**Background**

Contractors who wash glass curtain walls on towers still send people down on ropes. We are a specialist maker of facade equipment and sell through dealers. We need a facade cleaning robot that a small crew can bring to site, hang on its own safety rope and steer from a distance. Crews and dealers' fitters must be able to change wearing parts with hand tools.

**Goals**

- Drive and wash on glass at every slope from level to upright, nose up, on buildings up to 600 m.
- Travel at 0.2 m/s and clean a strip at least 800 mm wide, both upward and downward. Dirty water must not run down the facade.
- Carry 9 litres of water and work 3 hours on a charge, at 48 V and a mean of 820 W.
- Cross frames up to 10 mm high and joints up to 25 mm wide, level or upright, without losing hold. Notice higher frames before the body strikes them.
- Give the operator control and live video over the whole height.

**Constraints**

- At most 1,550 mm long, 1,200 mm wide and 320 mm high; dry mass at most 75 kg.
- The site's rope is 10 to 11 mm thick and anchored above. Its free end weighs up to 412 N. The robot must grip the rope by itself if it loses power or its hold on the glass.
- If the main supply fails, it stays on the glass for 30 minutes.
- A stop button halts all travel and tools without letting go of the glass.
- Protection IP64; outdoor use in sun and spray.
- 200 a year.
- We have machining, sheet metal, welding, printing and assembly in house, and regular suppliers for castings, mouldings, rubber, composites, extrusions, springs, coatings and circuit boards.

**Design reasoning**

**What must hold 85 kg on an upright pane**

I budget 68 kg dry, but my piece-by-piece estimate comes to 77. It must fall below 75, so with 9 kg of water I size for 85 kg, or 834 N down the glass.

Thrust fans would leave the glass untouched. But 2.2 kN of thrust from a square metre of rotor takes 2,200^1.5 / √(2 × 1.2 × 1) = 67 kW, against a mean supply of 820 W. Vacuum needs only the leakage pumped away, so I choose suction.

At 20 kPa a cup sealing at a mean radius of 85.5 mm pulls with 20 kPa × π × 0.0855² = 460 N. About 50 N bears on its sliding ring and 410 N reaches the tyres. Springs under cups and heads push back with up to 270 N. Eight cups leave 8 × 410 − 270 = 3.0 kN on the tyres, and six leave 2.2 kN. Holding then needs a friction of 0.28 or 0.38.

**A joint must not open half the cups**

Four large cups in a square lose two at one joint. The remaining 2 × 820 − 270 = 1.37 kN would need a friction of 0.61. Eight cups stand in four rows and four files, at least 204 mm apart. Each is 176 mm across its land, so at least 28 mm lies between neighbours and a joint of 25 mm that runs square to the robot opens two at most. This gives the body its cross shape, with the wheels in the corners.

Two three-stage blowers, made for wet air and good for 22 kPa, feed four cups each. A 3 mm restrictor at each cup limits what an open one draws. Each cup also has a vacuum switch, connected on the glass side of the restrictor.

The sliding ring is acetal with a ski whose ramp is 10.5 mm high. It hangs on a rolling EPDM diaphragm that lets it float 11 mm up and 6 mm down, and a six-fingered steel spring seats it before there is vacuum. At 1,600 a year, rings and diaphragms are moulded.

**Four driven wheels, two motors**

Climbing adds ring drag: 8 × 68 N × 0.2 = 109 N. On wheels of 125 mm this takes (834 + 109) × 0.0625 / 2 = 29 N m a side. Each gearmotor gives 44 N m rated and 88 peak, which leaves 15 N m for blades, brush and the rope's drag.

A motor reaches 284 mm inward from its side wall, and the tub is 390 mm wide, so two can't share an axle line. One sits at the left front and one at the right rear. A toothed belt, 25 mm wide, drives the other wheel of each side, and speed difference steers. If the far wheel takes all the rated torque, the belt pulls 44 / 0.028 = 1,570 N. A jack screw slides the undriven housing to tension it.

Axles are 303 stainless, each in two 6004 bearings. With eight cups a wheel carries about 750 N on average, 54 mm outside the outer bearing's middle: 40 N m. The belt's 1,570 N acts 33.5 mm inside the inner bearing's middle: 53 N m, or 67 MPa in the 20 mm seat. Housings and hubs are turned from 6061, and rubber is moulded onto the hubs.

**Washing up and down without turning round**

The rope holds the nose up, so a single head would have to trail one way. I fit a head at each end and use the leading one. From the outside inward it has spray nozzles, a roller brush and two squeegee blades, so tyres and cups follow on wiped glass. The bristles are 886 mm long.

A lead-screw stepper lifts the idle head 20 mm. It presses the working head down only through two springs, so that head can ride over a frame.

Spraying 0.4 l/min for three hours takes 72 litres, eight times the tank. A 55 l/min pump therefore draws air and water from between the blades and sends them through a dirt separator back to the tank. The leading blade has sixteen notches of 2 × 2 mm, where the air enters at about 14 m/s.

**Frames that are too high**

Four sprung arms carry discs that stand about 30 mm outside the hoods. Their rims hang 10.5 mm over the glass, and a frame at the side swings the arm inward and changes a switch. Ultrasonic sensors on the heads look ahead and at the glass, and one under each arm looks for side edges.

**A rope lock that needs no power to shut**

A clamp driven shut by a motor fails with the supply. Here a spring turns a hardened toothed cam against the rope, and a solenoid holds it open. The cam meets a rope of 10 to 11 mm at 11.5°; tan 11.5° = 0.203, so a friction of 0.2 just fails to draw it in. Its throw must shrink from 14 mm to 13, which brings that to 0.19. It shuts without the processor when fewer than six cups hold 16 kPa, when the rope runs faster than 0.4 m/s, or in free fall.

A sheave turns the rope's free end up to a steel roller above the nose, which leads it back over the cover. The sheave stands on a tongue of the milled 7075 lock body, so the pull between sheave and roller closes in that piece.

**Shapes that suit 200 a year**

The tub is welded from laser-cut 5052: floor 4 mm, side walls 3 mm, wing skirts 2 mm. Screwed decks and end brackets close it. Shell, cover, hatches and hoods are vacuum formed in ASA, which asks for drafted walls and generous radii. Hinges, filler fittings and feeler blocks are printed. Fan covers and hub caps are injection moulded. The tank is rotationally moulded HDPE, since it is hollow with one neck.

Blowers, gearmotors, pumps, rails, sensors, packs and belts are bought.

**Current, water and air inside the tub**

The power and control boards lie in an IP66 case with a seal for each cable or bundle. Fuses protect the branches. The stop button drops two relays that feed travel, brushes, lifts, pumps and lock; the blowers stay on. A backup pack feeds the blowers if the battery fails.

Cables and hoses are tied to floor, walls and decks. They reach each head through three arched conduits that flex with the lift.

**Building and servicing it**

The tub comes first, then axles, feelers, cups and blowers, then belts, motors and lifts. Pumps go in next, and their hoses are pushed in before the decks close the tub. Rope gear, tank and boards follow, then the heads, and last the shell, screwed on from below. The battery lifts out through the middle hatch. Filter and separator open from under the floor. A brush drops out after two screws, and a head's blades come off after six.

**Check against the brief**

- Level to upright: to be tested. Climbing on six cups needs a tyre friction of about 0.42 at 20 kPa, or 0.47 if the open two pull the rest down to 18, before blades and rope add their drag, and steering makes the tyres scrub sideways, which costs grip. If wet tyres give less, it needs more suction or the roof hoist that I ask about below.
- Speed: not shown, as 184°/s on a 62.5 mm radius is 0.2 m/s with nothing to spare for the tyres' squash. The gearmotor's maker must confirm slightly more than that under load.
- Strip: met, 886 mm, by a head at each end. Tyres cross the washed glass and may mark it; to be tested, as is water recovery.
- Water: not shown, as about 9.1 litres lie below the vent's mouth, but tank walls half a millimetre thicker than drawn would take up the margin. The tank must grow slightly. On an upright wall up to about a litre of it can't be drawn, so the outlet needs a pick-up that reaches the tank's rear wall.
- Three hours at 820 W: not shown. A new battery gives 48 × 54 / 820 = 3.16 h, where 51 Ah would give 2.99. That is only 5% to spare, so a full discharge at 820 W must confirm it, and ageing or cold soon takes that much. The battery needs more capacity, whose room and mass I have yet to find.
- Joints of 25 mm: missed for now, as the operator can't see one to steer by, and the crossing itself is to be tested. A joint that runs square to the robot opens two cups at most, but a slanted one, or a crossing of two, can open four. It must steer square to joints, with upright ones in the 40 mm between its middle files. The camera looks away from the glass, so it must move to the front hood and show the operator the joint. How its lead crosses the lift, and where its lens stays clear of the spray, is still to be worked out.
- Frames of 10 mm: missed on an upright wall for now. The skis clear them, but climbing one there takes an estimated friction of 0.6. As 0.61 ruled out four large cups, may a roof hoist share the weight, on a rope apart from the safety rope? Grit or a step under the hard rings also costs vacuum. To be tested.
- Higher frames: to be tested. Each arm keeps 0.1 mm of play under its pivot's washer, so that the disc can ride over frames of 10 mm. The disc can rise 0.1 × 285 / 19 = 1.5 mm, so it may still miss frames up to about 12 mm; a play of 0.2 would let almost 14 through. How to notice those between 10 and 12 must be settled before release.
- Video and control over 600 m: to be tested.
- Size: met, 1,377 × 1,066 × about 288 mm.
- Dry mass: missed by about 2 kg on my estimate of 77. A larger backup pack will make it 78, so tub, decks and heads must lose 5 kg, and whatever the larger battery adds, which leaves 2 for errors in the estimate. Where they can lose it is still to be worked out. The first robot must be weighed.
- Rope: the guide's grooves leave 12 mm, as 11 would give the thickest rope no clearance. Its running is to be tested. The lock needs the cam's shorter throw, then pull and drop tests with wet rope, and the solenoid's force must be measured. The full free end tilts the lock slightly. The lock cover is cut from 420 stainless, then hardened and tempered to a yield of 650 MPa, about three times that of 304, which would come close to yield. A thicker cover would foul the fairlead and keep the cam's pivot from seating. The drop tests must show that it bears a fall.
- Thirty minutes on backup: missed, about 25 at full blower power. The rope lock holds without it. The pack must grow from 10 Ah to 15, for 37 minutes. Its case can't hold half as many cells again, nor can it widen between the blower and the middle hatch's stay, so the place for a larger one is still to be worked out.
- Stop button: missed for the operator. The relay circuit provides it, but the button is on the robot and out of reach once it has climbed. The operator's control needs one that drops the relays over a safety-rated radio link, apart from the video radio and the processor, or when that link fails. A link that reaches 600 m, and its receiver's place on the robot, are still to be worked out.
- IP64: missed. It rests on the board case and on sealed motors, packs and plugs, as the shell only sheds spray. The blowers' open path for cooling air is the weak spot. That can't be dust-tight, so they need sealed motors, whose cooling must be tested. As for sun, ASA resists its ultraviolet, but how hot packs and boards get under the shell must be calculated.
- Wearing parts: met. Brushes, wheels, suction rings and blades come off with hand tools. A head's two blades and their end pieces are one bonded frame that only six screws hold, as loose blades would have to be bonded on site.
- 200 a year: not shown. The processes chosen suit it, but the shop hours for each robot must be added up; not costed.

The model that follows doesn't have the camera on the hood, the lighter tub, decks and heads, the larger battery, backup pack and tank, the tank's pick-up, the cam's shorter throw, the sealed blower motors or the radio stop. I can't release it until they are made, frames between 10 and 12 mm are noticed, the lock has passed its drop tests and your operator has a stop button in hand.

design.py (build123d, millimetres) builds the pieces and their assembly, and ends with product, the parts list, where each made piece names the folder of its shop programs. Its other words: bodies: what moves as one, the first standing still; joins: how the copies of a body hold; joints: a tree, each at 0 in the pose drawn; stops: copies that meet at the end of a range; couples: gears, screws, belts and cables; followers: pushed along until they touch; rolls: how it runs on the floor; springs: their two ends; order: each copy with the way it comes from, and how far; show: about six seconds of the product at work; along: threaded on before the wire is fixed; yearly: how many are made in a year; spec: the ratings, loads, sizes and flows of such a product; drives: what moves each axis; tools: tool points with their payload; harnesses: wires and cables with their ends, holds and runs, cut to length. Part 1 of 5:

FILE: design.py
"""Facade cleaning robot: four wheels, eight suction units, two lifting brush heads, four feelers, rope lock."""
import functools
import math

from build123d import *


# ---------------------------------------------------------------- sizes of the skin
HEIGHT = 288
DECK_TOP = 118
SKIN = 2.5  # wall of the formed covers
SEALANT = 0.15  # under the shell's rim and its bonded fittings
BOND = 1  # foam tape under the centre cover
DRAFT = 3
# right half of the shell's foot, tail to nose: x, y, corner radius
PLAN = [(186, -479, 55), (208, -204, 80), (416, -196, 50), (421, 0, 3000), (415, 190, 50), (210, 209, 85), (200, 488, 70), (0, 505, 1200)]
# right half of the roof, wing tip to spine: x, height, blend radius
ROOF = [(440, 193, 0), (235, 241, 200), (150, 280, 200), (0, 285, 1000)]  # heights
ROOF_R, SHOULDER_R = 3800, 32
FAN_X, FAN_D, FAN_SEAT, FAN_HOLE = 326, 137, 222, 118
FAN_FILLET = 1.25  # half the fan cover's wall, in its inside corners
TERRACE_X, TERRACE_Y, TERRACE_Z = 240, 112, 211
# right half of the centre cover, and of the opening that it laps
COVER = [(184, -371, 100), (208, 90, 2000), (197, 380, 300), (215, 520, 0)]
COVER_FOOT = 228
OPENING = [(160, -345, 80), (180, -180, 300), (180, 200, 300), (136, 462, 50), (42, 464, 6), (40, 487, 6)]
SEAM = 1.6
MIDDLE_HATCH = (192, -168, -19, 4)  # half width, free edge, hinged edge, end of the tabs
MIDDLE_LEAN = 1  # its edges are square to its slope
FRONT_HATCH = (182, 530, 352, 330)
TAB_X, TAB_W, TAB_GAP = 97, 30, 5.5
WINDOW_Y, WINDOW = 452, 60
VENT_Y, VENT_L, VENT_W = 133, 155, 30
SCOOP = Pos(0, VENT_Y - 26, 263) * Rot(4.5, 0, 0)  # the scoop's floor at its deep end
HATCH_SWING, LID_SWING = 90, 165
FILLER_Y, FILLER_D, FILLER_HOLE = -405, 98, 80
HEAD_Y, HEAD_L, HEAD_W = 601, 1000, 175
HOOD_RIM, HOOD_FLOOR, HOOD_TOP, HUMP_TOP = 24, 73, 84, 122
HOOD_DRAW, HOOD_FLARE = HOOD_TOP - HOOD_RIM + 8, 3  # depth as formed, and the spread of its walls
MOUNT_X, BARREL_D, COLLAR_D = 185, 33, 40
HOOD_SCREWS = [(s * MOUNT_X + a * 28, b * 24) for s in (1, -1) for a in (1, -1) for b in (1, -1)]
STRAP_SCREWS = [(s * MOUNT_X, v) for s in (1, -1) for v in (-10, 10)]
HOSES = [(-368, -309), (-317, -260), (347, 288)]  # x on the hood, x on the end bracket
HOSE_HEAD_Y, HOSE_DECK_Y, GLAND_HOLE = 605, 486, 25.4
NOTCH_Z = 56  # foot of the notches in the front hood
PANEL_Y, PANEL_Z, BUTTON_PITCH, BUTTON_D = -110, 146, 34, 19
HINGE_DROP, HINGE_NOSE, HINGE_PIN = 4, 2.5, 3  # axis below the cover and behind the tab's end
MIDDLE_STAY, FRONT_STAY = (171, 189, 130, 160, 28), (130, 156, 83, 100, 14)  # inner face, tip of the hook, radius, length and depth of the foot
LID_Z, LID_AXIS, NECK_D = 274, (-462, 268), 60  # heights
FILLER_BORE, LEAD_IN, LEAD_IN_ANGLE = NECK_D + 1, 3, 20  # the mouth leads the lid's O-ring in, to ISO 3601-2
LID_RING, LID_RING_DEEP = (56.6, 2.6), LEAD_IN + 1.5  # bore and cord of the ring; it seats past the lead-in, squeezed 15%

# ---------------------------------------------------------------- sizes of the chassis
SHEET, THIN = 3, 2
EDGE_BREAK = 0.3  # chamfer on the cut edges of floor, wing decks and end brackets
FLOOR_Z, FLOOR_T = 22, 4  # room for a shoe's ski and for its lift
FLOOR_TOP, DECK_Z = FLOOR_Z + FLOOR_T, DECK_TOP - SHEET
TUB_X, TUB_Y, WING_X, WING_Y, WING_R = 195, 462, 408, 188, 42
DECK_X, DECK_Y, DECK_SCREW_X = 149, 268, 177  # where end brackets and wing decks meet
BRACKET_SCREWS_Y, WING_SCREWS_Y, SKIRT_SCREWS = (290, 410), (30, 230), [(394, -100), (394, 100)]
EARS_Y, EAR_W, EAR_TIP = (70, 190), 28, 188  # ears carry the brackets' tongues on the side walls
FRONT_TONGUE, REAR_TONGUE = 30, 163  # where each tongue ends
BRACKET_X, BRACKET_Y, LIP = 345, 510, 18
GROMMET = (415, 60, 30)  # y, z, hole
CLINCH_HOLE = {3: 4.2, 4: 5.4, 5: 6.4, 6: 8.7}
HANDLE_X, HANDLE_Y, HANDLE_W, HANDLE_END, HANDLE_R, LUG_T = 108, -496, 32, 122, 14, 8

# ---------------------------------------------------------------- sizes of the travel drive (stations run outward from the side wall)
WHEEL_X, WHEEL_Y, WHEEL_D, WHEEL_W, RIM_D = 280, 316, 125, 46, 109
AXLE_Z = WHEEL_D / 2
BEARINGS_AT, SEAL_AT, PULLEY_AT, MOTOR_AT = (-7, 25), 38.5, -49, -59  # 6004 bearings
SEAT_D, COLLAR_AT, PULLEY_SPACER = 20.01, BEARINGS_AT[1] + 12, 3  # the bearings' seat is ground to k5
AXLE_GROOVE, MOTOR_GRUB_AT = (19, 1.3), -7  # DIN 471 groove behind the pulley; the gearmotor's set screw, from its flange
HUB_AT, HUB_L = WHEEL_X - WHEEL_W / 2 - TUB_X, 33
CAP_SEAT, CAP_GROOVE = 100, 101.4
HOUSING_R, HOUSING_BOLTS, MOTOR_BOLTS = 39, 66, 70  # flange and bolt circles
BELT_AT, BELT_PITCH, PULLEY_TEETH = PULLEY_AT + 14.5, 8, 22  # HTD 8M: 1570 N at the rated 44 N m
TAKE_UP, JACK_AT = 2, (TUB_X + 5, WHEEL_Y - HOUSING_R - 13)  # a jack screw slides the undriven housing to tension the belt
KEYS_AT, MOTOR_KEY_AT, MOTOR_KEY_L = (PULLEY_AT + 17, HUB_AT + 16), MOTOR_AT - 16, 40  # DIN 6885 keys; the motor's bears 104 MPa at 88 N m
ANCHOR, ANCHOR_BUSH = (416, FLOOR_TOP + 16), 12  # y and z of the torque arm's pin, and the length of its bush
ANCHOR_X = TUB_X + MOTOR_AT + (FLOOR_T + ANCHOR_BUSH) / 2

# ---------------------------------------------------------------- sizes of the suction system
WING_CUP, SPINE_CUP = (312, 102), (108, 306)
LAND, SKI, COLLAR_TOP, SHOE_SEAT = (83, 88), 11, 10.2, (64.5, 3)  # the shoe: radii of its land, height of its ski and collar, radius and height of the spring's seat
COLLAR_ROOT, SHOE_FILLET = 2, 1  # the root is rounded with half the wall, a quarter toward the ski, and lies under the seat so that no lump sinks the land
BEAD, BEAD_Z, CUFF_RING = 0.2, 8, (2.5, 6.8)  # the collar's bead, as high as strips from the mould, and its foot; thickness and height of the ring that clamps the cuff under it
WEB_R, WEB_T, FOLD_T, CUFF_Z, CARRIER_T = 76, 2, 0.8, 4.8, 2.5
WEB_SQUEEZE, GASKET_T = 0.3, 1.5  # rubber and foam are drawn unsqueezed; the gaskets close to 1
CARRIER_Z = FLOOR_Z - WEB_T + WEB_SQUEEZE - CARRIER_T
CUP_SCREWS, CUP_PORT, PORT_D = [(a * 50, b * 29) for a in (1, -1) for b in (1, -1)], 50, 12
RESTRICTOR, CUP_TAP = 3, (0, -28)  # each cup's switch has a hole of its own, on the glass side of the restrictor
PORT_SEAL_R, TAP_SEAL_R, SEAL_ROUND, SEAL_HIGH = 8.5, 5, 0.8, 0.6  # round beads on the web seal port and tap against the floor
FINGERS, FINGER_T, FINGER_W, FINGER_ROOT, FINGER_L, FINGER_BEND = 6, 0.3, 20, 22, 47.5, 2
MANIFOLD, AIR_DUCT = (212, 392, -66, 66), (88, 128, -270, 270)
MANIFOLD_Z, MANIFOLD_TOP, CHANNEL_DEEP, INLET_D = FLOOR_TOP + 1, FLOOR_TOP + 17, 8, 40
MANIFOLD_SCREWS = [(240, 22), (240, -22), (378, 0)]
DUCT_ROWS = [SPINE_CUP[0] + s * 13.5 for s in (1, -1)]
DUCT_SCREWS = [(x, y) for x in DUCT_ROWS for y in (-200, -90, 90, 200)]
LINK_X, LINK_ELBOW = (236, SPINE_CUP[0]), (18, 20)  # the hose from manifold to duct: x, height and reach of its elbows
BLOWER_D, BLOWER_TOP, DUCT_D, DUCT_TOP = 130, MANIFOLD_TOP + 110, 110, 215
STAGES, STAGE_PITCH, STAGE_FLOOR, STAGE_SHEET, IMPELLER_R, VANE_H = 3, 11, 4, 1, 60, 5  # the blower's impellers work in series
OUTLET_D, OUTLET_Z, OUTLET_X = 32, MANIFOLD_TOP + 26, (394, 412)
BLOWER_EARS = [(a * 50, b * 54) for a in (1, -1) for b in (1, -1)]

# ---------------------------------------------------------------- sizes of the heads and their lifts (y from the brush axis)
LIFT, PRESS = 20, 5  # off the glass, and on beyond first touch, which the float springs take up
YOKE_T, YOKE_BEND, STRIP_T = 5, 7.5, 4
CHANNEL_X, CHANNEL_Y, CHANNEL_FOOT, CHANNEL_TOP = 470, 57, 14, HOOD_FLOOR - SKIN
END_PLATE, PLATE_SCREWS_Z = 10, (49, 59)
BRUSH_D, BRUSH_Z, BRUSH_MOTOR_Z = 60, 30, 96
BRUSH_MOTOR_BOLTS, BRUSH_TAKE_UP = (35, 4, 20), 1  # the motor slides so far each way to tension the belt; its screws stand clear of the belt's runs
PLATE_X = CHANNEL_X - END_PLATE
BRUSH_X, BRUSH_PLAY, BRUSH_PULLEY_X = PLATE_X - 3, 1, CHANNEL_X + 0.5
BAR_W, BAR_H, BAR_WALL, BLADE_T = 15, 20, 2.5, 2
SUCTION_BAR = (497, -45.5, 22, -300)  # half length, y, z, x of its port
SPRAY_BAR = (450, 47.5, 56, -390)
BLADE_SCREWS, NOZZLES, DRAINS = range(-425, 426, 170), range(-420, 421, 120), range(-480, 481, 64)
STRAP_W, STRAP_TOP, YOKE_TOP, FOOT_W, FOOT_T, FOOT_Y = 28, 110, 90, 50, 4, (-90, -61)
FOOT_SCREWS, ROOT_SCREWS = [(-19, -69), (19, -69)], [(-7, -72), (7, -72)]
RAIL_X, RAIL_Z, RAIL_HOLES, CARRIAGE_Z, RAIL_HEIGHT = 165, 66, (-25, 0, 25), 58, 13  # size 12 miniature rail, long carriage
CARRIAGE_HOLES = [(a * 10, b * 10) for a in (1, -1) for b in (1, -1)]
STEPPER_Y, STEPPER_Z, NUT_BAR_Z = 432, 61, 74
NUT_TAB_Z, FLOAT_X, FLOAT_L, HOME_AT = NUT_BAR_Z + FLOOR_T, 29, 40, (60, 52)
LOOKOUT_X, LOOKOUT_Z, LOOKOUT_EYE = 240, 38, 47  # the head's sensors: their screws and their forward transducer
LOOKOUT_SCREWS = [(s * LOOKOUT_X + x, LOOKOUT_Z) for s in (1, -1) for x in (-14, 14)]
NEMA17 = [(a * 15.5, b * 15.5) for a in (1, -1) for b in (1, -1)]

# ---------------------------------------------------------------- sizes of the feelers
PIVOT, ARM_Z, ARM_T, SWING = (345, 172), 48, 8, 10
ARM_ANGLE, ARM_W, LINK, LINK_T = 25, 28, (72, 195), 5
LINK_SCREWS = [(u, v) for u in (94, 181) for v in (-8.5, 8.5)]  # along the link from the pivot, and across it
DISC, DISC_D = (484, 409), 98
DISC_T = 33  # its rim reaches below the skis' tips, so that it feels the frames that they can't climb
DISC_LEAD_IN = (3, 4)  # width and height: it lifts the disc, within the pivot's play, over the frames that they can
TAIL = (240, 135, 145)  # its end x, its two edges y
FEELER_SPRING = (264, 138, 99)  # x, y on the tail, y on the block
BLOCK_SCREWS, SWITCH_AT = [(207, 104), (207, 155)], (247, 152)
SWITCH_PIN, SWITCH_TRAVEL = (2.5, 0), 1.2  # the feeler at rest holds the plunger in

# ---------------------------------------------------------------- sizes of the rope gear
ROPE_X, ROPE_Z = 3, 135  # height
BUSH_BLOCK, BUSH_SCREW = 9, (506.9, ROPE_Z + 25)  # half width of the rope bush's block; y and z of its cross screw, whose nut the flange keeps from turning
ROLLER_Y, ROLLERS, GUIDE_TOP = 549, [(-29, 68), (27, 40)], 158  # x and diameter of each roller
ROPE_ROOM, GROOVE_W, ROLLER_FOOT = 12, 6, -12  # between the grooves' floors, their width, and the rollers' underside from the rope's line
GUIDE_SCREWS = [(-56, 490.5), (-42, 490.5), (14, 490.5)]
LOCK, LOCK_TOP, ANVIL_TOP, ANVIL_X = (-34, 122, 345, 482), 128, 141, ROPE_X - 5.5
LOCK_SCREWS = [(-24, 386), (44, 358), (58, 472), (115, 468.5)]
LOCK_COVER_SCREWS, LEAD_HOLE = [(-18, 406), (-18, 432), (-18, 462), (78, 466)], (464, 180)
CAM_AT, CAM_R, CAM_THROW, CAM_SWING, CAM_T = (75.5, 432), 70, 14, 34, 12
CAM_LEVER, RELEASE_R, SOLENOID_STROKE = 20, 35, 13
ARMATURE_D, PUSH_ROD_D, ARMATURE = 12, 4, (-43, -26, -19)  # the armature's tail, and the foot and tip of its cone, from the solenoid's face
SOLENOID_AT, PLUNGER_OUT, CAM_SPRING = (CAM_AT[0] + CAM_LEVER, 400), 17.3, (CAM_AT[0] + CAM_LEVER, 433, 463)
SOLENOID_FRAME, SOLENOID_ROOM = (30, 50, 26), 0.5  # width, length and height about its axis; it lies in a pocket of the lock body
SOLENOID_LOW = ROPE_Z - SOLENOID_FRAME[2] / 2
ROLLER_PIN = (DECK_Z - SHEET - ROPE_Z, GUIDE_TOP - SHEET - ROPE_Z)  # its two ends, from the rope's line
SHEAVE_AT = (340, ROPE_Z + ROPE_X - ROLLERS[0][0])  # it turns the rope's tail up to the fairlead
SHEAVE_X, CHEEK_SCREWS = ROPE_X + sum(ROLLER_PIN) / 2, [(9, -13), (9, 13)]
SHEAVE_TONGUE, SHEAVE_SEAT = (44, 316), DECK_TOP + 5  # side, end and top of the lock body's tongue, which ties the sheave to the fairlead
TARGETS, SPEED_GAP = (38, 6, 0), 3.2  # screw heads on the sheave, one for 33 of rope, and the speed sensor's distance from its face
SHEAVE_SCREWS = [(SHEAVE_X + s * x, SHEAVE_AT[0] + y) for s in (1, -1) for x, y in CHEEK_SCREWS]
FAIRLEAD_Y, FAIRLEAD_X, FAIRLEAD_D, SIDE_PIN_X, CAMERA_X = 436, 25, 13.5, -17, 14
FAIRLEAD_Z, CAMERA_Z = 274, 220  # the roller stands out of the window, and leads the rope's tail over the hatch
FAIRLEAD_AXLE_D, FAIRLEAD_BORE, FAIRLEAD_BUSH = 6, 7, (8, 10)  # the roller runs on two ISO 3547 bushes in H7 seats
FAIRLEAD_END = FAIRLEAD_X - 0.5
FAIRLEAD_SHOULDER = FAIRLEAD_END - 0.5 - FAIRLEAD_BUSH[1]
FAIRLEAD_RINGS, RING_W, RING_DEEP = range(-18, 19, 6), 0.8, 0.5
SIDE_PIN, SIDE_PIN_RINGS = (10, 36), range(6, 31, 6)
FAIRLEAD_SCREWS, LEAD_HOLE_D = (-20, 22), 16

# ---------------------------------------------------------------- sizes of battery, tank and electrics
BATTERY, BATTERY_Y, BATTERY_TOP, BATTERY_BOLT, EAR_TOP = (280, 130), -93, 256, (158, -147), 248
TRAY_SCREWS = [(s * DUCT_ROWS[0], y) for s in (1, -1) for y in (-46, -140)]
TANK, TANK_TOP, TANK_WALL, NECK_TOP = (-165, 165, -448, -166), 246, 3.5, 260  # 9 l of water under 1.4 l of air
FILTER_AT, SEPARATOR_AT, BREATHER_AT, TANK_PORT, FILTER_NECK = (62, -416), (-15, -199), (30, -199), 22, 32
BREATHER, BREATHER_Z = (16, 1.5), (FLOOR_Z - 3, 227)  # diameter and wall of the standpipe, and its two ends
TANK_STOP_SCREWS = [(40, -468), (-40, -468)]
WATER_UNITS = {"Recovery pump": -54, "Spray valve": 6, "Spray pump": 62}  # x of each
WATER_Y, WATER_SCREWS = 180, (-6, 22)
CASE, CASE_WALL, CASE_RIM, CASE_TOP, SEAL_HOLE = (-140, 140, 14, 294), 3, DECK_TOP + 80, DECK_TOP + 100, 14
CASE_SCREWS = [(x, y) for x in (CASE[0] + 8, CASE[1] - 8) for y in (CASE[2] + 8, CASE[3] - 8)]
BOARD, BOARD_T, BOARD_Z, POWER_Y, CONTROL_Y = (220, 100), 1.6, DECK_TOP + CASE_WALL + 8, 90, 203
BOARD_HOLES = [(x, y) for x in (-105, 0, 105) for y in (-45, 45)]
WATER_PORTS = {  # mouth and direction, from the unit's foot
    "Recovery pump": {"front": ((-10, 50, 79), (0, 1, 0)), "rear": ((-4, -92, 12), (0, -1, 0)), "out": ((20, -92, 12), (0, -1, 0))},
    "Spray valve": {"front": ((0, 50, 79), (0, 1, 0)), "rear": ((-8, -48, 10), (0, -1, 0)), "in": ((8, -48, 22), (0, -1, 0))},
    "Spray pump": {"in": ((10, -48, 10), (0, -1, 0)), "out": ((-4, -48, 22), (0, -1, 0))},
}
CANISTER_PORTS = {"Water filter": 102, "Dirt separator": FLOOR_TOP + 8}  # z of each
CANISTER_REACH, ELBOW_Z, ELBOW_REACH, HOSE_D = 28, 79, 18, 25
BACKUP_AT, BACKUP, RADIO_AT, RADIO = (-224, -44), (172, 64, 84, 188), (-95, 360), (78, 54, 24, 92)  # length, width, height, screw pitch
BACKUP_SOCKET = ((34, -BACKUP[1] / 2, 68), (0, -1, 0))
CAMERA_SOCKET = ((0, RADIO[1] / 2, 12), (0, 1, 0))
BATTERY_SOCKET = ((BATTERY[0] / 2, 36, 222), (1, 0, 0))
MOTOR_L, BRUSH_MOTOR_L, STEPPER_W, VACUUM_SWITCH_H = 225, 80, 42.3, 24
PLUG_EXIT = (26, 0, 19)  # where the cable leaves an angled M12 plug
DRIVE_PINS = ["GND", "CANH", "CANL"]  # after each drive's own fused 48 V
LINK_PINS = ["RUN", *DRIVE_PINS, "DRIVE_ON", "VOLTS", "STOP", "BUS", "RESERVE", "+24V"]

CORNERS, ENDS = [(1, 1), (-1, 1), (-1, -1), (1, -1)], (1, -1)
CORNER_NAMES, END_NAMES, SIDE_NAMES = ("right front", "left front", "left rear", "right rear"), ("front", "rear"), ("right", "left")
UP, DOWN = (0, 0, 1), (0, 0, -1)


# ---------------------------------------------------------------- sketch helpers
def rounded(corners, grow=0.0, shifts=None):
    """Face of a counter-clockwise polygon of (x, y, corner radius), grown outward; shifts moves each side by its own amount."""
    count, arcs = len(corners), []
    shifts = shifts or [grow] * count
    for i, (x, y, *radius) in enumerate(corners):
        p = Vector(x, y)
        a, b = (p - Vector(*corners[i - 1][:2])).normalized(), (Vector(*corners[(i + 1) % count][:2]) - p).normalized()
        turn = math.atan2(a.cross(b).Z, a.dot(b))
        p += (a * shifts[i] - b * shifts[i - 1]) / math.sin(turn)
        r = max(radius[0] + math.copysign(1, turn) * grow, 0) if radius and radius[0] else 0
        leg = r * math.tan(abs(turn) / 2)
        arcs.append((p - a * leg, p + (b - a).normalized() * r * (1 / math.cos(turn / 2) - 1), p + b * leg))
    edges = []
    for (start, middle, end), (onward, _, _) in zip(arcs, arcs[1:] + arcs[:1]):
        if (end - start).length > 1e-6:
            edges.append(Edge.make_three_point_arc(start, middle, end))
        if (onward - end).length > 1e-6:
            edges.append(Edge.make_line(end, onward))
    return Face(Wire(edges))


def other_side(half):
    return [(-x, *rest) for x, *rest in half[::-1] if x]


def both_sides(half):
    return half + other_side(half)


def oblong(x0, x1, y0, y1, r=0):
    return [(x0, y0, r), (x1, y0, r), (x1, y1, r), (x0, y1, r)]


def prism(corners, z0, z1, grow=0.0, plane=Plane.XY):
    """The polygon extruded from z0 to z1 along the plane's normal."""
    return Solid.extrude(plane.offset(z0) * rounded(corners, grow), plane.z_dir * (z1 - z0))


def mound(corners, z, height, runs, edge, grow):
    """A drafted pad whose flat, of the given outline, lies at z with rounded edges; over height (down if negative) each side spreads by its run."""
    way = math.copysign(1, height)
    with BuildPart(mode=Mode.PRIVATE) as form:
        loft([Pos(0, 0, z + way * h) * rounded(corners, grow, [run * h / abs(height) + grow * math.hypot(1, run / height) for run in runs])
              for h in (-grow, abs(height))], ruled=True)
        fillet(form.faces().sort_by(Axis.Z)[0 if way > 0 else -1].edges(), edge + grow)
    return form.part


def rim(faces):
    """The edges that bound a patch of faces."""
    edges = [e for f in faces for e in f.edges()]
    return [e for e in edges if sum(e.is_same(other) for other in edges) == 1]


def creases(part, above, angle=4):
    """The sharp edges higher than the given level."""
    sides = {}
    for face in part.faces():
        for edge in face.edges():
            sides.setdefault(edge, []).append(face)
    return [e for e, f in sides.items() if len(f) == 2 and (e @ 0.5).Z > above and f[0].normal_at(e @ 0.5).get_angle(f[1].normal_at(e @ 0.5)) > angle]


def folded(points, thickness, radius=None):
    """Section of bent sheet: points trace one face, and the metal lies to their left."""
    radius, near, far = radius or thickness, [], []
    points = [Vector(*p) for p in points]
    ways = [(b - a).normalized() for a, b in zip(points, points[1:])]
    for p, a, b in zip(points, ways[:1] + ways, ways + ways[-1:]):
        turn = round(a.cross(b).Z)
        q = p + Vector(-a.Y - b.Y, a.X + b.X) * (thickness / (1 + a.dot(b)))
        near.append((p.X, p.Y, abs(turn) * (radius + thickness * (turn > 0))))
        far.append((q.X, q.Y, abs(turn) * (radius + thickness * (turn < 0))))
    return near + far[::-1]


def flange(start, end, toward, height, thickness, radius=None):
    """A square bend that begins on the line start to end, on the sheet's outer face, and rises toward the given way; seen from there, the sheet lies to the left."""
    along, toward = Vector(end) - Vector(start), Vector(toward)
    plane = Plane(end, along.cross(toward), -along)
    outer = thickness + (radius or thickness)
    return prism(folded([(0, 0), (outer, 0), (outer, height)], thickness, radius), 0, along.length, plane=plane)


def pad(corners, z0, z1, plane=Plane.XY, mode=Mode.ADD):
    """Feature: the outline extruded from z0 to z1."""
    extrude(plane.offset(z0) * rounded(corners), z1 - z0, plane.z_dir, mode=mode)


def cut(corners, z0, z1, plane=Plane.XY):
    pad(corners, z0, z1, plane, Mode.SUBTRACT)


def boss(d, z0, z1, points=((0, 0),), plane=Plane.XY, mode=Mode.ADD):
    """Feature: round bosses from z0 to z1."""
    with Locations([plane * Pos(x, y, (z0 + z1) / 2) for x, y in points]):
        Cylinder(d / 2, z1 - z0, mode=mode)


def holes(d, z0, z1, points=((0, 0),), plane=Plane.XY):
    boss(d, z0, z1, points, plane, Mode.SUBTRACT)


def turned(profile, mode=Mode.ADD, at=(0, 0)):
    """Feature: the (radius, z) profile revolved about z."""
    revolve(Pos(*at) * (Plane.XZ * rounded(profile)), Axis((*at, 0), UP), mode=mode)


def hexagon(across_flats):
    return circle_of(across_flats / math.cos(math.pi / 6), 6, 0)


def circle_of(d, count, start=45):
    return [(d / 2 * math.cos(math.radians(start + 360 * k / count)), d / 2 * math.sin(math.radians(start + 360 * k / count))) for k in range(count)]


def centred(width, length, r=0, x=0, y=0):
    return oblong(x - width / 2, x + width / 2, y - length / 2, y + length / 2, r)


def four(points):
    return [(sx * x, sy * y) for sx, sy in CORNERS for x, y in points]


def at(x, y, z, way=UP, across=None):
    """A place whose z axis points the given way."""
    return Location(Plane((x, y, z), across or ((1, 0, 0) if abs(Vector(way).X) < 1e-6 else Vector(0, 1, 0).cross(Vector(way))), way))


SIDE = Plane.YZ  # sketches in y, z; heights along x
FRONT = Plane.XZ  # sketches in x, z; heights along -y


# ---------------------------------------------------------------- shell, centre cover, hatches
@functools.cache
def body_form(grow):
    """The cross-shaped body: drafted walls under a crowned roof, with a round shoulder."""
    lean = math.tan(math.radians(DRAFT))
    crown = Axis((0, 0, ROOF[-1][1] - ROOF_R), (1, 0, 0))
    with BuildPart(mode=Mode.PRIVATE) as form:
        loft([Pos(0, 0, z) * rounded(both_sides(PLAN), grow - (z - DECK_TOP) * lean) for z in (DECK_TOP - 10, HEIGHT + 12)], ruled=True)
        revolve((Plane.XZ * rounded(both_sides([(ROOF[0][0], DECK_TOP - 20)] + ROOF), grow)).rotate(crown, -10), crown, 20, mode=Mode.INTERSECT)
        fillet(rim([f for f in form.faces() if f.normal_at().Z > 0.5]), SHOULDER_R + grow)
    return form.part


@functools.cache
def shell_form(grow):
    """Each wing has a level terrace, and on it a conical seat for the fan cover."""
    terrace = mound([(TERRACE_X, 8 - TERRACE_Y, 40), (480, -TERRACE_Y - 14, 20), (480, TERRACE_Y + 14, 20), (TERRACE_X, TERRACE_Y - 8, 40)], TERRACE_Z, 45, (40, 12, 40, 14), 5, -grow)
    with BuildPart(mode=Mode.PRIVATE) as form:
        add(body_form(grow))
        add([terrace, mirror(terrace, Plane.YZ, mode=Mode.PRIVATE)], mode=Mode.SUBTRACT)
        fillet(creases(form.part, DECK_TOP), 9 + grow)
        seat = Plane.XZ * rounded([(0, FAN_SEAT - 34), (FAN_D / 2 + 15, FAN_SEAT - 34), (FAN_D / 2 + 2.5, FAN_SEAT, 5), (0, FAN_SEAT)], grow, (0, grow, grow, 0))
        with Locations((FAN_X, 0), (-FAN_X, 0)):
            add(Solid.revolve(seat, 360, Axis.Z), rotation=(0, 0, 90))
        fillet(creases(form.part, DECK_TOP), 2 - grow)
    return form.part


@functools.cache
def cover_form(grow):
    """A scoop runs down to the vent; a grip hollow lies behind the middle hatch."""
    scoop = mound(oblong(-140, 140, 0, 230, 55), 0, 30, (26, 22, 22, 22), 14, -grow)
    hollow = mound([(-158, -90, 62), (0, -108, 700), (158, -90, 62), (162, 0, 12), (-162, 0, 12)], 0, 22, (40, 40, 14, 8, 14), 7, -grow)
    with BuildPart(mode=Mode.PRIVATE) as form:
        add(body_form(grow))
        add(SCOOP * scoop, mode=Mode.SUBTRACT)
        add(Pos(0, -201, 263) * Rot(0.5, 0, 0) * hollow, mode=Mode.SUBTRACT)
        fillet(creases(form.part, DECK_TOP), 6 + grow)
    return form.part


def hatch_outline(hatch, grow=0.0):
    """A hatch with its two hinge tabs; grown, it is the hatch's opening, with room for the tabs to swing."""
    half, free, hinged, tip = hatch
    way = math.copysign(1, tip - hinged)
    tip += way * (TAB_GAP - grow) * bool(grow)
    outer, inner = TAB_X + TAB_W / 2, TAB_X - TAB_W / 2
    corners = both_sides([(half, free, 10), (half, hinged, 12), (outer, hinged, 5.5), (outer, tip, 4.2 - grow), (inner, tip, 4.2 - grow), (inner, hinged, 5.5)])
    return rounded(corners[::int(way)], grow)


def nose_window():
    return rounded(centred(WINDOW, WINDOW, 10, 0, WINDOW_Y))


def cover_plan():
    """The centre cover from above: its outline, and the openings for the middle hatch, with a finger notch, and the vent."""
    filler = Face(Wire.make_circle(FILLER_D / 2 + 1, Plane((0, FILLER_Y, 0))))
    outline = rounded(both_sides(COVER)) - hatch_outline(FRONT_HATCH, SEAM) - filler
    hatch = hatch_outline(MIDDLE_HATCH, SEAM) + rounded(centred(30, 20, 5, 0, MIDDLE_HATCH[1]))
    return outline.faces()[0], [hatch.faces()[0], rounded(centred(VENT_L, VENT_W, 12, 0, VENT_Y))]


def through_cover(face, mode):
    extrude(Pos(Z=COVER_FOOT - 1) * face, HEIGHT - COVER_FOOT + 2, UP, mode=mode)


@functools.cache
def cover_blank():
    with BuildPart(mode=Mode.PRIVATE) as blank:
        add(cover_form(BOND + SKIN))
        add(prism(both_sides(COVER), COVER_FOOT, HEIGHT + 1), mode=Mode.INTERSECT)
        add(cover_form(BOND), mode=Mode.SUBTRACT)
    return blank.part


def on_skin(start, way):
    """Point and outward normal where a line from inside meets the shell's outer face."""
    return max(body_form(0).find_intersection_points(Axis(start, way)), key=lambda hit: hit[0].dot(Vector(way)))


@functools.cache
def panel_place():
    point, normal = on_skin((FAN_X, PANEL_Y, PANEL_Z), (1, 0, 0))
    return at(*point, normal, Vector(UP).cross(normal))


@functools.cache
def shell_block_places():
    """On the deck against the inside of the wall, +y outward: at the nose, the tail and the four waists."""
    places = []
    for sx, sy in CORNERS:
        for start, way in (((sx * 100, 0), (0, sy)), ((sx * 195, sy * 190), (sx, sy))):
            point, normal = on_skin((*start, DECK_TOP), (*way, 0))
            out = Vector(normal.X, normal.Y).normalized()
            places.append(at(*(point - out * SKIN), UP, out.cross(Vector(UP))))
    return places


def shell_screws():
    return [tuple((place * Pos(0, -9)).position)[:2] for place in shell_block_places()]


@functools.cache
def make_shell():
    with BuildPart() as shell:
        add(shell_form(0))
        split(bisect_by=Plane.XY.offset(DECK_TOP + SEALANT))
        add(shell_form(-SKIN), mode=Mode.SUBTRACT)
        add(prism(both_sides(OPENING), FAN_SEAT, HEIGHT), mode=Mode.SUBTRACT)
        with Locations((FAN_X, 0, FAN_SEAT), (-FAN_X, 0, FAN_SEAT)):
            Hole(FAN_HOLE / 2, 10)
        with Locations((0, FILLER_Y, HEIGHT)):
            Hole(FILLER_HOLE / 2, 50)
        holes(18, -BRACKET_Y, -LOCK[3], [(ROPE_X, ROPE_Z)], FRONT)
        holes(BUTTON_D + 1, -8, 2, [(s * BUTTON_PITCH / 2, 0) for s in ENDS], Plane(panel_place()))
    return shell.part


@functools.cache
def make_centre_cover():
    with BuildPart() as cover:
        add(cover_blank())
        for opening in cover_plan()[1] + [hatch_outline(FRONT_HATCH, SEAM)]:
            through_cover(opening, Mode.SUBTRACT)
        with Locations((0, FILLER_Y, HEIGHT)):
            Hole(FILLER_D / 2 + 1, 50)
    return cover.part


def levelled_middle_hatch():
    """Its outline once it is turned level."""
    return Pos(0, (HEIGHT - 12) * math.sin(math.radians(MIDDLE_LEAN))) * hatch_outline(MIDDLE_HATCH)


@functools.cache
def make_middle_hatch():
    with BuildPart() as hatch:
        add(cover_blank())
        add(Rot(MIDDLE_LEAN, 0, 0) * Solid.extrude(levelled_middle_hatch(), (0, 0, HEIGHT + 10)), mode=Mode.INTERSECT)
    return hatch.part


def make_hatch_pull():
    """The tab in the finger notch; its foot is bonded under the hatch."""
    edge = MIDDLE_HATCH[1]
    with BuildPart() as pull:
        pad(oblong(-9, 9, edge - 6, edge + 18, 2), HEIGHT - 11, HEIGHT)
        add(body_form(BOND - 0.08), mode=Mode.INTERSECT)
        pad(oblong(-7, 7, edge - 5, edge - 1, 1), HEIGHT - 11, HEIGHT - 2)
    return pull.part


@functools.cache
def make_front_hatch():
    with BuildPart() as hatch:
        add(cover_blank())
        through_cover(hatch_outline(FRONT_HATCH), Mode.INTERSECT)
        through_cover(nose_window(), Mode.SUBTRACT)
    return hatch.part


# ---------------------------------------------------------------- hoods (+y points away from the body)
@functools.cache
def hood_form(grow):
    """A long tray with a motor hump at each end, a ridged pocket at each mount and a bevel toward the body."""
    x, y = HEAD_L / 2, HEAD_W / 2 - HOOD_FLARE
    tray = mound(both_sides([(x - 9, -y, 12), (x + 1, 14 - y, 12), (x + 1, y - 14, 12), (x - 9, y, 12)]), HOOD_TOP, -HOOD_DRAW, [HOOD_FLARE] * 8, 4, grow)
    hump = mound([(274, -52, 7), (424, -48, 7), (429, -36, 4), (490, -36, 12), (490, 36, 12), (429, 36, 4), (424, 48, 7), (274, 52, 7)],
                 HUMP_TOP, HOOD_TOP - HUMP_TOP - 4, (28, 12, 7, 6, 7, 12, 28, 9), 5, grow)
    pocket = mound(oblong(98, 252, -69, 69, 22), HOOD_FLOOR, 16, (9, 9, 9, 12), 3, -grow)
    bevel = mound(oblong(-46, 46, -90, 30, 14), 0, 40, (20, 72, 20, 72), 4, -grow)
    r, c = BARREL_D / 2, COLLAR_D / 2
    ridge = rounded([(100, 0), (270, 0), (270, r), (225, r), (223, c), (147, c), (145, r), (112, r, 3)], grow, (0, 0) + (grow,) * 6)
    with BuildPart(mode=Mode.PRIVATE) as form:
        add(tray)
        with PolarLocations(0, 2):
            add(pocket, mode=Mode.SUBTRACT)
        fillet(creases(form.part, HOOD_RIM), 3 + grow)
        add(Pos(0, -41, HOOD_TOP) * Rot(26, 0, 0) * bevel, mode=Mode.SUBTRACT)
        with PolarLocations(0, 2):
            add(hump)
            add(Pos(0, 0, HOOD_FLOOR - 3) * Rot(-90, 0, 0) * Solid.revolve(ridge, 360, Axis.X))
    return form.part


def hood_openings(front):
    """Outlines of the drain slots at the mounts; the front hood also clears its yoke and the rope guide."""
    half = 50 if front else 65
    outer = [oblong(x - half, x + half, 29, 51, 10.5) for x in (MOUNT_X, -MOUNT_X)]
    inner = [oblong(x - half, x + half, -100 if front else -55, -33, 10.5) for x in (MOUNT_X, -MOUNT_X)]
    return outer + inner + [oblong(-70, 70, -73, -20, 12)] * front


@functools.cache
def hood_blank():
    with BuildPart(mode=Mode.PRIVATE) as blank:
        add(hood_form(0))
        split(bisect_by=Plane.XY.offset(HOOD_RIM))
        add(hood_form(-SKIN), mode=Mode.SUBTRACT)
    return blank.part


def hood(front):
    with BuildPart() as part:
        add(hood_blank())
        add([prism(o, NOTCH_Z, HUMP_TOP) for o in hood_openings(front)], mode=Mode.SUBTRACT)
        with Locations(Plane.XY.offset(HUMP_TOP)):
            with Locations(hood_glands(front)):
                Hole(GLAND_HOLE / 2, 10)
            with Locations(HOOD_SCREWS):
                Hole(2.25)
            with Locations(STRAP_SCREWS):
                Hole(2.5)
        holes(18, -HEAD_W, -CHANNEL_Y, [(s * LOOKOUT_X, LOOKOUT_EYE) for s in ENDS], FRONT)  # the sensors look ahead through these
    return part.part


def hood_glands(front):
    return [(x if front else -x, HOSE_HEAD_Y - HEAD_Y) for x, _ in HOSES]


def make_front_hood():
    return hood(True)


def make_rear_hood():
    return hood(False)


def make_hood_bumper():
    with BuildPart() as bumper:
        pad(centred(20, 120, 3), 0, BLADE_T)
    return bumper.part


# ---------------------------------------------------------------- fittings of the shell
def make_fan_cover():
    r, bore = FAN_D / 2, DUCT_D / 2
    with BuildPart() as cover:
        turned([(bore + 1, -10), (FAN_HOLE / 2 - 0.6, -10), (FAN_HOLE / 2 - 0.3, 0), (r, 0), (r, 3), (r - 0.2, 10.5), (r - 1.7, 12), (r - 5, 12), (bore + 0.6, 3.6, FAN_FILLET), (bore + 0.6, 3)])
        turned([(0, 0.8), (49, 0.8), (49, 3.2), (19, 3.2, FAN_FILLET), (18, 12), (14.5, 12), (14, 9.5), (12, 9.5), (11.3, 12), (0, 12)])  # rain cap and hub; the air leaves round its edge
        spokes = [SIDE.rotated((0, 0, 90 + 120 * k)) for k in range(3)]
        for plane in spokes:
            pad(both_sides([(3.5, 3), (3, 6.6)]), 17, r - 3, plane)
        for plane in spokes:  # cored from below
            cut(both_sides([(1.3, 0.8), (1, 4.2)]), 20, 47, plane)
        turned([(FAN_HOLE / 2 - 0.3, 0), (r - 2.3, 0), (r - 2.6, 9.6, FAN_FILLET), (r - 4.4, 9.6, FAN_FILLET), (FAN_HOLE / 2 - 0.2, 3.6, FAN_FILLET)], Mode.SUBTRACT)
        turned([(0, 0.8), (16.5, 0.8), (16, 7.2, FAN_FILLET), (10, 7.2, FAN_FILLET), (9.2, 9.6, FAN_FILLET), (0, 9.6)], Mode.SUBTRACT)
    return cover.part


def make_vent():
    with BuildPart() as vent:
        pad(centred(VENT_L + 12, VENT_W + 10, 16), -10, 0)
        cut(centred(VENT_L, VENT_W, 12), -8, 0)
        for y in (-8, 0, 8):
            cut(centred(VENT_L - 30, 2.5, 1, 0, y), -10, -8)
    return vent.part


def hinge_slope(hand):
    """All that lies above the cover's underside at a hinge."""
    fall, under = (ROOF[-1][1] - ROOF[-2][1]) / ROOF[-2][0], HINGE_DROP - 0.08
    return [(hand * x, z) for x, z in ((-30, under + 30 * fall), (14, under - 14 * fall), (30, under - 30 * fall - 0.55), (30, 12), (-30, 12))][::hand]


def hinge_leaf(hand):
    with BuildPart() as leaf:
        pad([(-26, -3.5), (3.5, -3.5, 3), (3.5, 2), (HINGE_NOSE - 0.5, 6), (-26, 6)], -TAB_W / 2, TAB_W / 2, SIDE)
        cut(hinge_slope(hand), -30, 30, FRONT)
        holes(HINGE_PIN + 0.25, -TAB_W, TAB_W, plane=SIDE)
    return leaf.part


def hinge_knuckle(hand):
    with BuildPart() as knuckle:
        pad(both_sides([(TAB_W / 2 + 0.4, 9), (TAB_W / 2 + 0.4, -4), (25, -4, 2), (25, 20, 2)]), -3.5, 6)
        cut(hinge_slope(hand), -30, 30, FRONT)
        holes(HINGE_PIN, -25, 25, plane=SIDE)
    return knuckle.part


def make_right_hinge_leaf():
    return hinge_leaf(1)


def make_left_hinge_leaf():
    return hinge_leaf(-1)


def make_right_hinge_knuckle():
    return hinge_knuckle(1)


def make_left_hinge_knuckle():
    return hinge_knuckle(-1)


@functools.cache
def hinge_place(hatch):
    """On a hatch's hinge line, with +y toward the fixed cover."""
    way = math.copysign(1, hatch[3] - hatch[2])
    point, normal = on_skin((TAB_X, hatch[3] - way * HINGE_NOSE, DECK_TOP), UP)
    up = Vector(0, normal.Y, normal.Z).normalized()
    return at(*(Vector(0, point.Y, point.Z) + up * (BOND - HINGE_DROP)), up, (way, 0, 0))


@functools.cache
def hatch_stay(hatch, sizes, side):
    """A rib under the hatch with a quadrant about the hinge; its hook meets the shell's ledge before the hinge binds"""
    inner, tip, radius, length, depth = sizes
    hinge = Plane(hinge_place(hatch))
    plane, way = Plane(hinge.origin, hinge.y_dir, hinge.x_dir), side * hinge.x_dir.X
    end = 0.27 * radius
    web, hook = (sorted((way * inner, way * x)) for x in (inner + 5, tip))
    with BuildPart() as stay:
        pad(oblong(-5, end, -2 * radius, -30), *hook, plane)
        add((Pos(Z=-0.3) * body_form(-SKIN)).rotate(Axis(hinge.origin, hinge.x_dir), HATCH_SWING), mode=Mode.INTERSECT)
        pad(oblong(-2 * radius, end, -2 * radius, 0), *web, plane)
        boss(2 * radius, *hook, plane=plane, mode=Mode.INTERSECT)
        holes(2 * radius - 36, *hook, plane=plane)
        pad(oblong(-length, -30, -depth, 12, 4), *web, plane)
        add(body_form(BOND - 0.08), mode=Mode.INTERSECT)
    return stay.part


def make_right_middle_stay():
    return hatch_stay(MIDDLE_HATCH, MIDDLE_STAY, 1)


def make_left_middle_stay():
    return hatch_stay(MIDDLE_HATCH, MIDDLE_STAY, -1)


def make_right_front_stay():
    return hatch_stay(FRONT_HATCH, FRONT_STAY, 1)


def make_left_front_stay():
    return hatch_stay(FRONT_HATCH, FRONT_STAY, -1)


def make_filler_collar():
    bore = FILLER_BORE / 2
    mouth = bore + LEAD_IN * math.tan(math.radians(LEAD_IN_ANGLE))
    with BuildPart() as collar:
        boss(FILLER_D, TANK_TOP, LID_Z, [(0, FILLER_Y)])
        add(body_form(0), mode=Mode.SUBTRACT)
        boss(FILLER_HOLE - 1, NECK_TOP - 8, LID_Z, [(0, FILLER_Y)])
        pad([(LID_AXIS[0] - 5.5, LID_AXIS[1] - 5.5, 5), (FILLER_Y - 40, LID_AXIS[1] - 5.5), (FILLER_Y - 40, LID_Z), (LID_AXIS[0] - 5.5, LID_Z, 6)], -14, 14, SIDE)
        turned([(0, TANK_TOP), (bore, TANK_TOP), (bore, LID_Z - LEAD_IN, 2), (mouth, LID_Z, 0.5), (mouth + 1, LID_Z), (mouth + 1, LID_Z + 1), (0, LID_Z + 1)], Mode.SUBTRACT, (0, FILLER_Y))
        holes(HINGE_PIN, -14, 14, [LID_AXIS], SIDE)
    return collar.part


def make_filler_lid():
    r, y, z = FILLER_D / 2, LID_AXIS[0] - FILLER_Y, LID_AXIS[1] - LID_Z
    groove, flank = LID_RING[0] / 2, 0.7
    upper, lower = (s * LID_RING[1] / 2 - LID_RING_DEEP for s in ENDS)
    spigot, foot = groove + flank, lower - flank - 1
    with BuildPart() as lid:
        turned([(0, 4), (24, 4), (24, foot), (spigot, foot), (spigot, lower - flank), (groove, lower), (groove, upper), (spigot, upper + flank), (spigot, 0),
                (r, 0), (r, 4), (r - 3, 7), (33, 8), (31, 10), (0, 10)])
        pad(oblong(-18, 18, 40, 62, 8), 0, 6)  # finger tab
        pad(oblong(-18, 18, 40, 62, 8), 6, 10)
        cut(oblong(-11, 11, 38, 55, 4), 7.5, 10)  # thumb hollow inside its rib
        pad(oblong(-27.5, 27.5, y - 7, -36, 4), 0, 7)
        for x in (-27.5, 14.3):
            pad([(y - 5.5, z - 5.5, 5), (y + 5.5, z - 5.5, 5), (y + 5.5, 1), (y - 5.5, 1)], x, x + 13.2, SIDE)
        holes(HINGE_PIN + 0.25, -28, 28, [(y, z)], SIDE)
    return lid.part


def make_shell_block():
    with BuildPart() as block:
        pad([(-17, 0), (0, 0), (-26 * math.tan(math.radians(DRAFT)), 26), (-6, 26), (-17, 15)], -10, 10, SIDE)
        holes(3.2, 0, 13, [(0, -9)])
    return block.part


def make_switch_panel():
    with BuildPart() as panel:
        pad(centred(74, 38, 10), 0, SHEET)
        holes(BUTTON_D + 0.3, 0, SHEET, [(s * BUTTON_PITCH / 2, 0) for s in ENDS])
    return panel.part


def make_rope_bush():
    with BuildPart() as bush:
        pad(oblong(ROPE_X - 24, ROPE_X + 24, ROPE_Z - 14, ROPE_Z + 30, 4), -504, -496, FRONT)
        pad(oblong(ROPE_X - BUSH_BLOCK, ROPE_X + BUSH_BLOCK, ROPE_Z - 11, ROPE_Z + 30, 3), -BRACKET_Y, -503, FRONT)
        add(Pos(Y=SEALANT) * body_form(0), mode=Mode.SUBTRACT)
        boss(17.5, -503, -497, [(ROPE_X, ROPE_Z)], FRONT)
        holes(ROPE_ROOM + 2, -BRACKET_Y, -490, [(ROPE_X, ROPE_Z)], FRONT)
        holes(3.2, ROPE_X - BUSH_BLOCK, ROPE_X + BUSH_BLOCK, [BUSH_SCREW], SIDE)
    return bush.part


# ---------------------------------------------------------------- welded tub
def cup_screws():
    return four([(cx + x, cy + y) for cx, cy in (WING_CUP, SPINE_CUP) for x, y in CUP_SCREWS + [(0, 0)]])


def cup_taps():
    return four([(x + CUP_TAP[0], y + CUP_TAP[1]) for x, y in (WING_CUP, SPINE_CUP)])


def water_screws():
    return [(x, WATER_Y + y) for x in WATER_UNITS.values() for y in WATER_SCREWS]

def make_floor():
    end, wall = TUB_Y - 2 * FLOOR_T, TUB_X - SHEET
    with BuildPart() as floor:
        pad(both_sides([(TUB_X, -end), (TUB_X, -WING_Y), (WING_X, -WING_Y, WING_R), (WING_X, WING_Y, WING_R), (TUB_X, WING_Y), (TUB_X, end)]), FLOOR_Z, FLOOR_TOP)
        add([flange((s * wall, s * end, FLOOR_Z), (-s * wall, s * end, FLOOR_Z), UP, DECK_Z - FLOOR_Z, FLOOR_T) for s in ENDS])
        holes(PORT_D, FLOOR_Z, FLOOR_TOP, four([(x, y - CUP_PORT) for x, y in (WING_CUP, SPINE_CUP)]))
        holes(CLINCH_HOLE[4], FLOOR_Z, FLOOR_TOP, cup_screws())
        holes(5, FLOOR_Z, FLOOR_TOP, cup_taps())
        holes(5.5, FLOOR_Z, FLOOR_TOP, [(s * x, y) for s in ENDS for x, y in MANIFOLD_SCREWS])
        with Locations([at(x, y, FLOOR_Z, DOWN) for x, y in four([PIVOT])]):
            CounterSinkHole(2.65, 5.6, FLOOR_T, counter_sink_angle=90)
        holes(4.5, FLOOR_Z, FLOOR_TOP, four(BLOCK_SCREWS) + water_screws() + [(s * x, y) for s in ENDS for x, y in DUCT_SCREWS])
        holes(FILTER_NECK + 0.5, FLOOR_Z, FLOOR_TOP, [FILTER_AT, SEPARATOR_AT])
        holes(BREATHER[0] + 0.2, FLOOR_Z, FLOOR_TOP, [BREATHER_AT])
        holes(12, FLOOR_Z, FLOOR_TOP, four([(FLOAT_X, STEPPER_Y)]))  # drains, through which the float screws go in
        cut(oblong(-FLOAT_X - 11, FLOAT_X + 11, NUT_TAB_Z - PRESS, NUT_TAB_Z + YOKE_T + LIFT, 3), -TUB_Y, TUB_Y, FRONT)  # its sill and lintel stop the head
        for s in ENDS:
            holes(8, *sorted((0, -s * TUB_Y)), [(s * HOME_AT[0], HOME_AT[1])], FRONT)  # M8 x 1
        holes(3, -TUB_Y, TUB_Y, [(s * RAIL_X, RAIL_Z + z) for s in ENDS for z in RAIL_HOLES], FRONT)
    return floor.part


def deck_screws_y():
    return [s * y for s in ENDS for y in BRACKET_SCREWS_Y + WING_SCREWS_Y + EARS_Y]


def make_side_wall():
    inner = TUB_X - SHEET
    with BuildPart() as wall:
        pad(folded([(TUB_X, FLOOR_TOP), (TUB_X, DECK_Z), (DECK_SCREW_X - 11, DECK_Z)], SHEET), FLOOR_T - TUB_Y, TUB_Y - FLOOR_T, FRONT)
        for d, y, z in [(50.2, 0, 0)] + [(5.5, *bolt) for bolt in circle_of(HOUSING_BOLTS, 4)]:
            holes(d, inner, TUB_X, [(y - WHEEL_Y, AXLE_Z + z)], SIDE)
            cut(centred(d + 2 * TAKE_UP, d, d / 2, y + WHEEL_Y, AXLE_Z + z), inner, TUB_X, SIDE)
        holes(GROMMET[2], inner, TUB_X, [(y, GROMMET[1]) for y in (-GROMMET[0], 0, GROMMET[0])], SIDE)
        for s in ENDS:
            cut(centred(130, 34, 16, s * 102, 54), inner, TUB_X, SIDE)
        holes(CLINCH_HOLE[5], DECK_Z - SHEET, DECK_Z, [(DECK_SCREW_X, y) for y in deck_screws_y()])
    return wall.part


def make_wing_skirt():
    bend = DECK_Z - 2 * THIN
    with BuildPart() as skirt:
        pad(folded([(TUB_X, -WING_Y), (WING_X, -WING_Y), (WING_X, WING_Y), (TUB_X, WING_Y)], THIN, WING_R - THIN), FLOOR_TOP, DECK_Z)
        for x, y in SKIRT_SCREWS:
            cut(oblong(y - 18, y + 18, bend - 3, DECK_TOP, 1), WING_X - THIN, WING_X, SIDE)
            pad(oblong(y - 15, y + 15, bend - 3, bend), WING_X - THIN, WING_X, SIDE)
            add(flange((WING_X, y - 15, bend), (WING_X, y + 15, bend), (-1, 0, 0), 24, THIN))
        holes(CLINCH_HOLE[5], bend, DECK_Z, SKIRT_SCREWS)
        holes(OUTLET_D + 1, WING_X - THIN, WING_X, [(0, OUTLET_Z)], SIDE)
        x, y = WING_X - WING_R, WING_Y - WING_R
        for s in ENDS:  # slots for the feelers, ending square to the rolled corner
            cut([(PIVOT[0] - 28, s * y), (x, s * y), (x + 14, s * (y + 50)), (PIVOT[0] - 28, s * (y + 50))], ARM_Z - 15, ARM_Z + 18)
    return skirt.part


def make_lift_shelf():
    with BuildPart() as shelf:
        pad(oblong(-22.5, 22.5, -22, TUB_Y - FLOOR_T - STEPPER_Y), 0, FLOOR_T)
        cut(oblong(-11.15, 11.15, -40, 11.15, 11.1), 0, FLOOR_T)  # NEMA 17 pilot
        holes(3.4, 0, FLOOR_T, NEMA17)
    return shelf.part


def make_jack_lug():
    with BuildPart() as lug:
        pad([(TUB_X - JACK_AT[0], -16), (9, -8, 3), (9, 8, 3), (TUB_X - JACK_AT[0], 16)], 0, LUG_T)
        holes(6, 0, LUG_T)
    return lug.part


def make_anchor_lug():
    """A gusset between floor and end wall, drawn from the side."""
    (y, z), wall = ANCHOR, TUB_Y - FLOOR_T
    with BuildPart() as lug:
        pad([(y - 12, FLOOR_TOP), (wall - 5, FLOOR_TOP), (wall, FLOOR_TOP + 5), (wall, z + 12), (y - 12, z + 12, 10)], 0, LUG_T)
        holes(8, 0, LUG_T, [ANCHOR])
    return lug.part


def make_handle_lug():
    """It leads the handle's load into the end wall; origin on the bolt."""
    wall = -TUB_Y - HANDLE_Y
    with BuildPart() as lug:
        pad([(-12, -12, 8), (12, -12, 8), (36, wall - 18, 8), (36, wall), (0, wall), (0, wall - 10, 4), (-12, wall - 18, 4)], -LUG_T / 2, LUG_T / 2)
        holes(9, -LUG_T, LUG_T)
    return lug.part


# ---------------------------------------------------------------- decks
def ears(end):
    return [y for y in EARS_Y if y > (FRONT_TONGUE if end > 0 else REAR_TONGUE)]


def tongue_edge(end):
    """The right edge of a bracket's tongue, from its innermost ear to its root."""
    half = EAR_W / 2
    return [corner for y in ears(end) for corner in ((DECK_X, y - half, 8), (EAR_TIP, y - half, 6), (EAR_TIP, y + half, 6), (DECK_X, y + half, 8))] + [(DECK_X, DECK_Y, 12)]


def wing_deck(side):
    """The dark rim under a wing."""
    inner = tongue_edge(1)[::-1] + [(x, -y, r) for x, y, r in tongue_edge(-1)]
    screws_y = [s * y for s in ENDS for y in WING_SCREWS_Y + EARS_Y if y not in ears(s)]
    with BuildPart() as deck:
        add(prism(both_sides(PLAN), DECK_Z, DECK_TOP, 4))
        add(prism([(side * x, *rest) for x, *rest in inner + [(450, -DECK_Y), (450, DECK_Y)]][::side], DECK_Z, DECK_TOP, -0.5), mode=Mode.INTERSECT)
        holes(BLOWER_D + 4, DECK_Z, DECK_TOP, [(side * FAN_X, 0)])
        for s in ENDS:
            near = 240 if side == s == -1 else 210  # the backup pack stands beside the left rear window
            cut(centred(360 - near, 80, 15, side * (360 + near) / 2, s * 122), DECK_Z, DECK_TOP)
        holes(5.5, DECK_Z, DECK_TOP, [(side * DECK_SCREW_X, y) for y in screws_y] + [(side * x, y) for x, y in SKIRT_SCREWS])
        holes(4.5, DECK_Z, DECK_TOP, [(x, y) for x, y in shell_screws() if x * side > DECK_X])
        holes(CLINCH_HOLE[6], DECK_Z, DECK_TOP, [(side * BATTERY_BOLT[0], BATTERY_BOLT[1])])
        if side < 0:
            holes(CLINCH_HOLE[4], DECK_Z, DECK_TOP, [(BACKUP_AT[0], BACKUP_AT[1] + s * BACKUP[3] / 2) for s in ENDS])
    return deck.part


def make_right_wing_deck():
    return wing_deck(1)


def make_left_wing_deck():
    return wing_deck(-1)


def end_bracket(end, inner):
    """Features of both end brackets: a tongue with ears, a lobe over each bearing housing, and two lipped horns for the hoses."""
    root, tip, corner = Vector(226, 398), Vector(BRACKET_X - 2 * SHEET, 469), Vector(BRACKET_X - 2 * SHEET, BRACKET_Y)
    half = [(DECK_X, inner, 4), *tongue_edge(end), (214, DECK_Y), (255, 298, 30), (255, 334, 30), (227, 353, 2), (234, 359, 6), (234, 368, 6), (226, 374, 3),
            (root.X, root.Y), (tip.X, tip.Y), (corner.X, corner.Y)]
    pad([(end * x, end * y, *r) for x, y, *r in both_sides(half)], DECK_Z, DECK_TOP)
    slant = (tip - root).normalized()
    for side in ENDS:
        for a, b in ((tip - slant * 2, root + slant * 14), (corner, tip + Vector(0, 2))):
            line = [(side * p.X, end * p.Y, DECK_TOP) for p in (a, b)][::side * end]
            add(flange(*line, DOWN, LIP, SHEET))
    holes(GLAND_HOLE, DECK_Z, DECK_TOP, [(x, end * HOSE_DECK_Y) for _, x in HOSES])
    holes(5.5, DECK_Z, DECK_TOP, [(s * DECK_SCREW_X, end * y) for s in ENDS for y in (*BRACKET_SCREWS_Y, *ears(end))])
    holes(4.5, DECK_Z, DECK_TOP, [(x, y) for x, y in shell_screws() if y * end > DECK_Y])


def board_posts():
    return [(x, centre + y) for centre in (POWER_Y, CONTROL_Y) for x, y in BOARD_HOLES]


def make_front_bracket():
    with BuildPart() as bracket:
        end_bracket(1, FRONT_TONGUE)
        for window in (oblong(-104, 104, 260, 292, 12), oblong(-90, 90, 60, 120, 12), oblong(-90, 90, 173, 233, 12), oblong(-156, -50, 395, 440, 12), oblong(-70, 24, BRACKET_Y - 2.5, BRACKET_Y + 5, 1)):
            cut(window, DECK_Z, DECK_TOP)
        holes(CLINCH_HOLE[3], DECK_Z, DECK_TOP, board_posts())
        holes(CLINCH_HOLE[5], DECK_Z, DECK_TOP, SHEAVE_SCREWS)
        holes(CLINCH_HOLE[6], DECK_Z, DECK_TOP, LOCK_SCREWS)
        holes(5.5, DECK_Z, DECK_TOP, GUIDE_SCREWS)
        holes(10, DECK_Z, DECK_TOP, [CAM_AT])
        holes(CLINCH_HOLE[4], DECK_Z, DECK_TOP, [(RADIO_AT[0] + s * RADIO[3] / 2, RADIO_AT[1]) for s in ENDS])
    return bracket.part


def make_rear_bracket():
    with BuildPart() as bracket:
        end_bracket(-1, REAR_TONGUE)
        for window in (oblong(-120, 120, -270, -183, 15), oblong(-120, 120, -442, -310, 15)):
            cut(window, DECK_Z, DECK_TOP)
        holes(CLINCH_HOLE[5], DECK_Z, DECK_TOP, TANK_STOP_SCREWS)
        holes(9, DECK_Z, DECK_TOP, [(s * HANDLE_X, HANDLE_Y) for s in ENDS])
    return bracket.part


def handle_blank():
    arch = [(52, 32, 12), (80, 0, 0), (HANDLE_END, 0), (HANDLE_END, 23, 5), (89, 23, 8), (66, 46, 14)]  # heights
    return prism(both_sides(arch), -HANDLE_W / 2, HANDLE_W / 2)
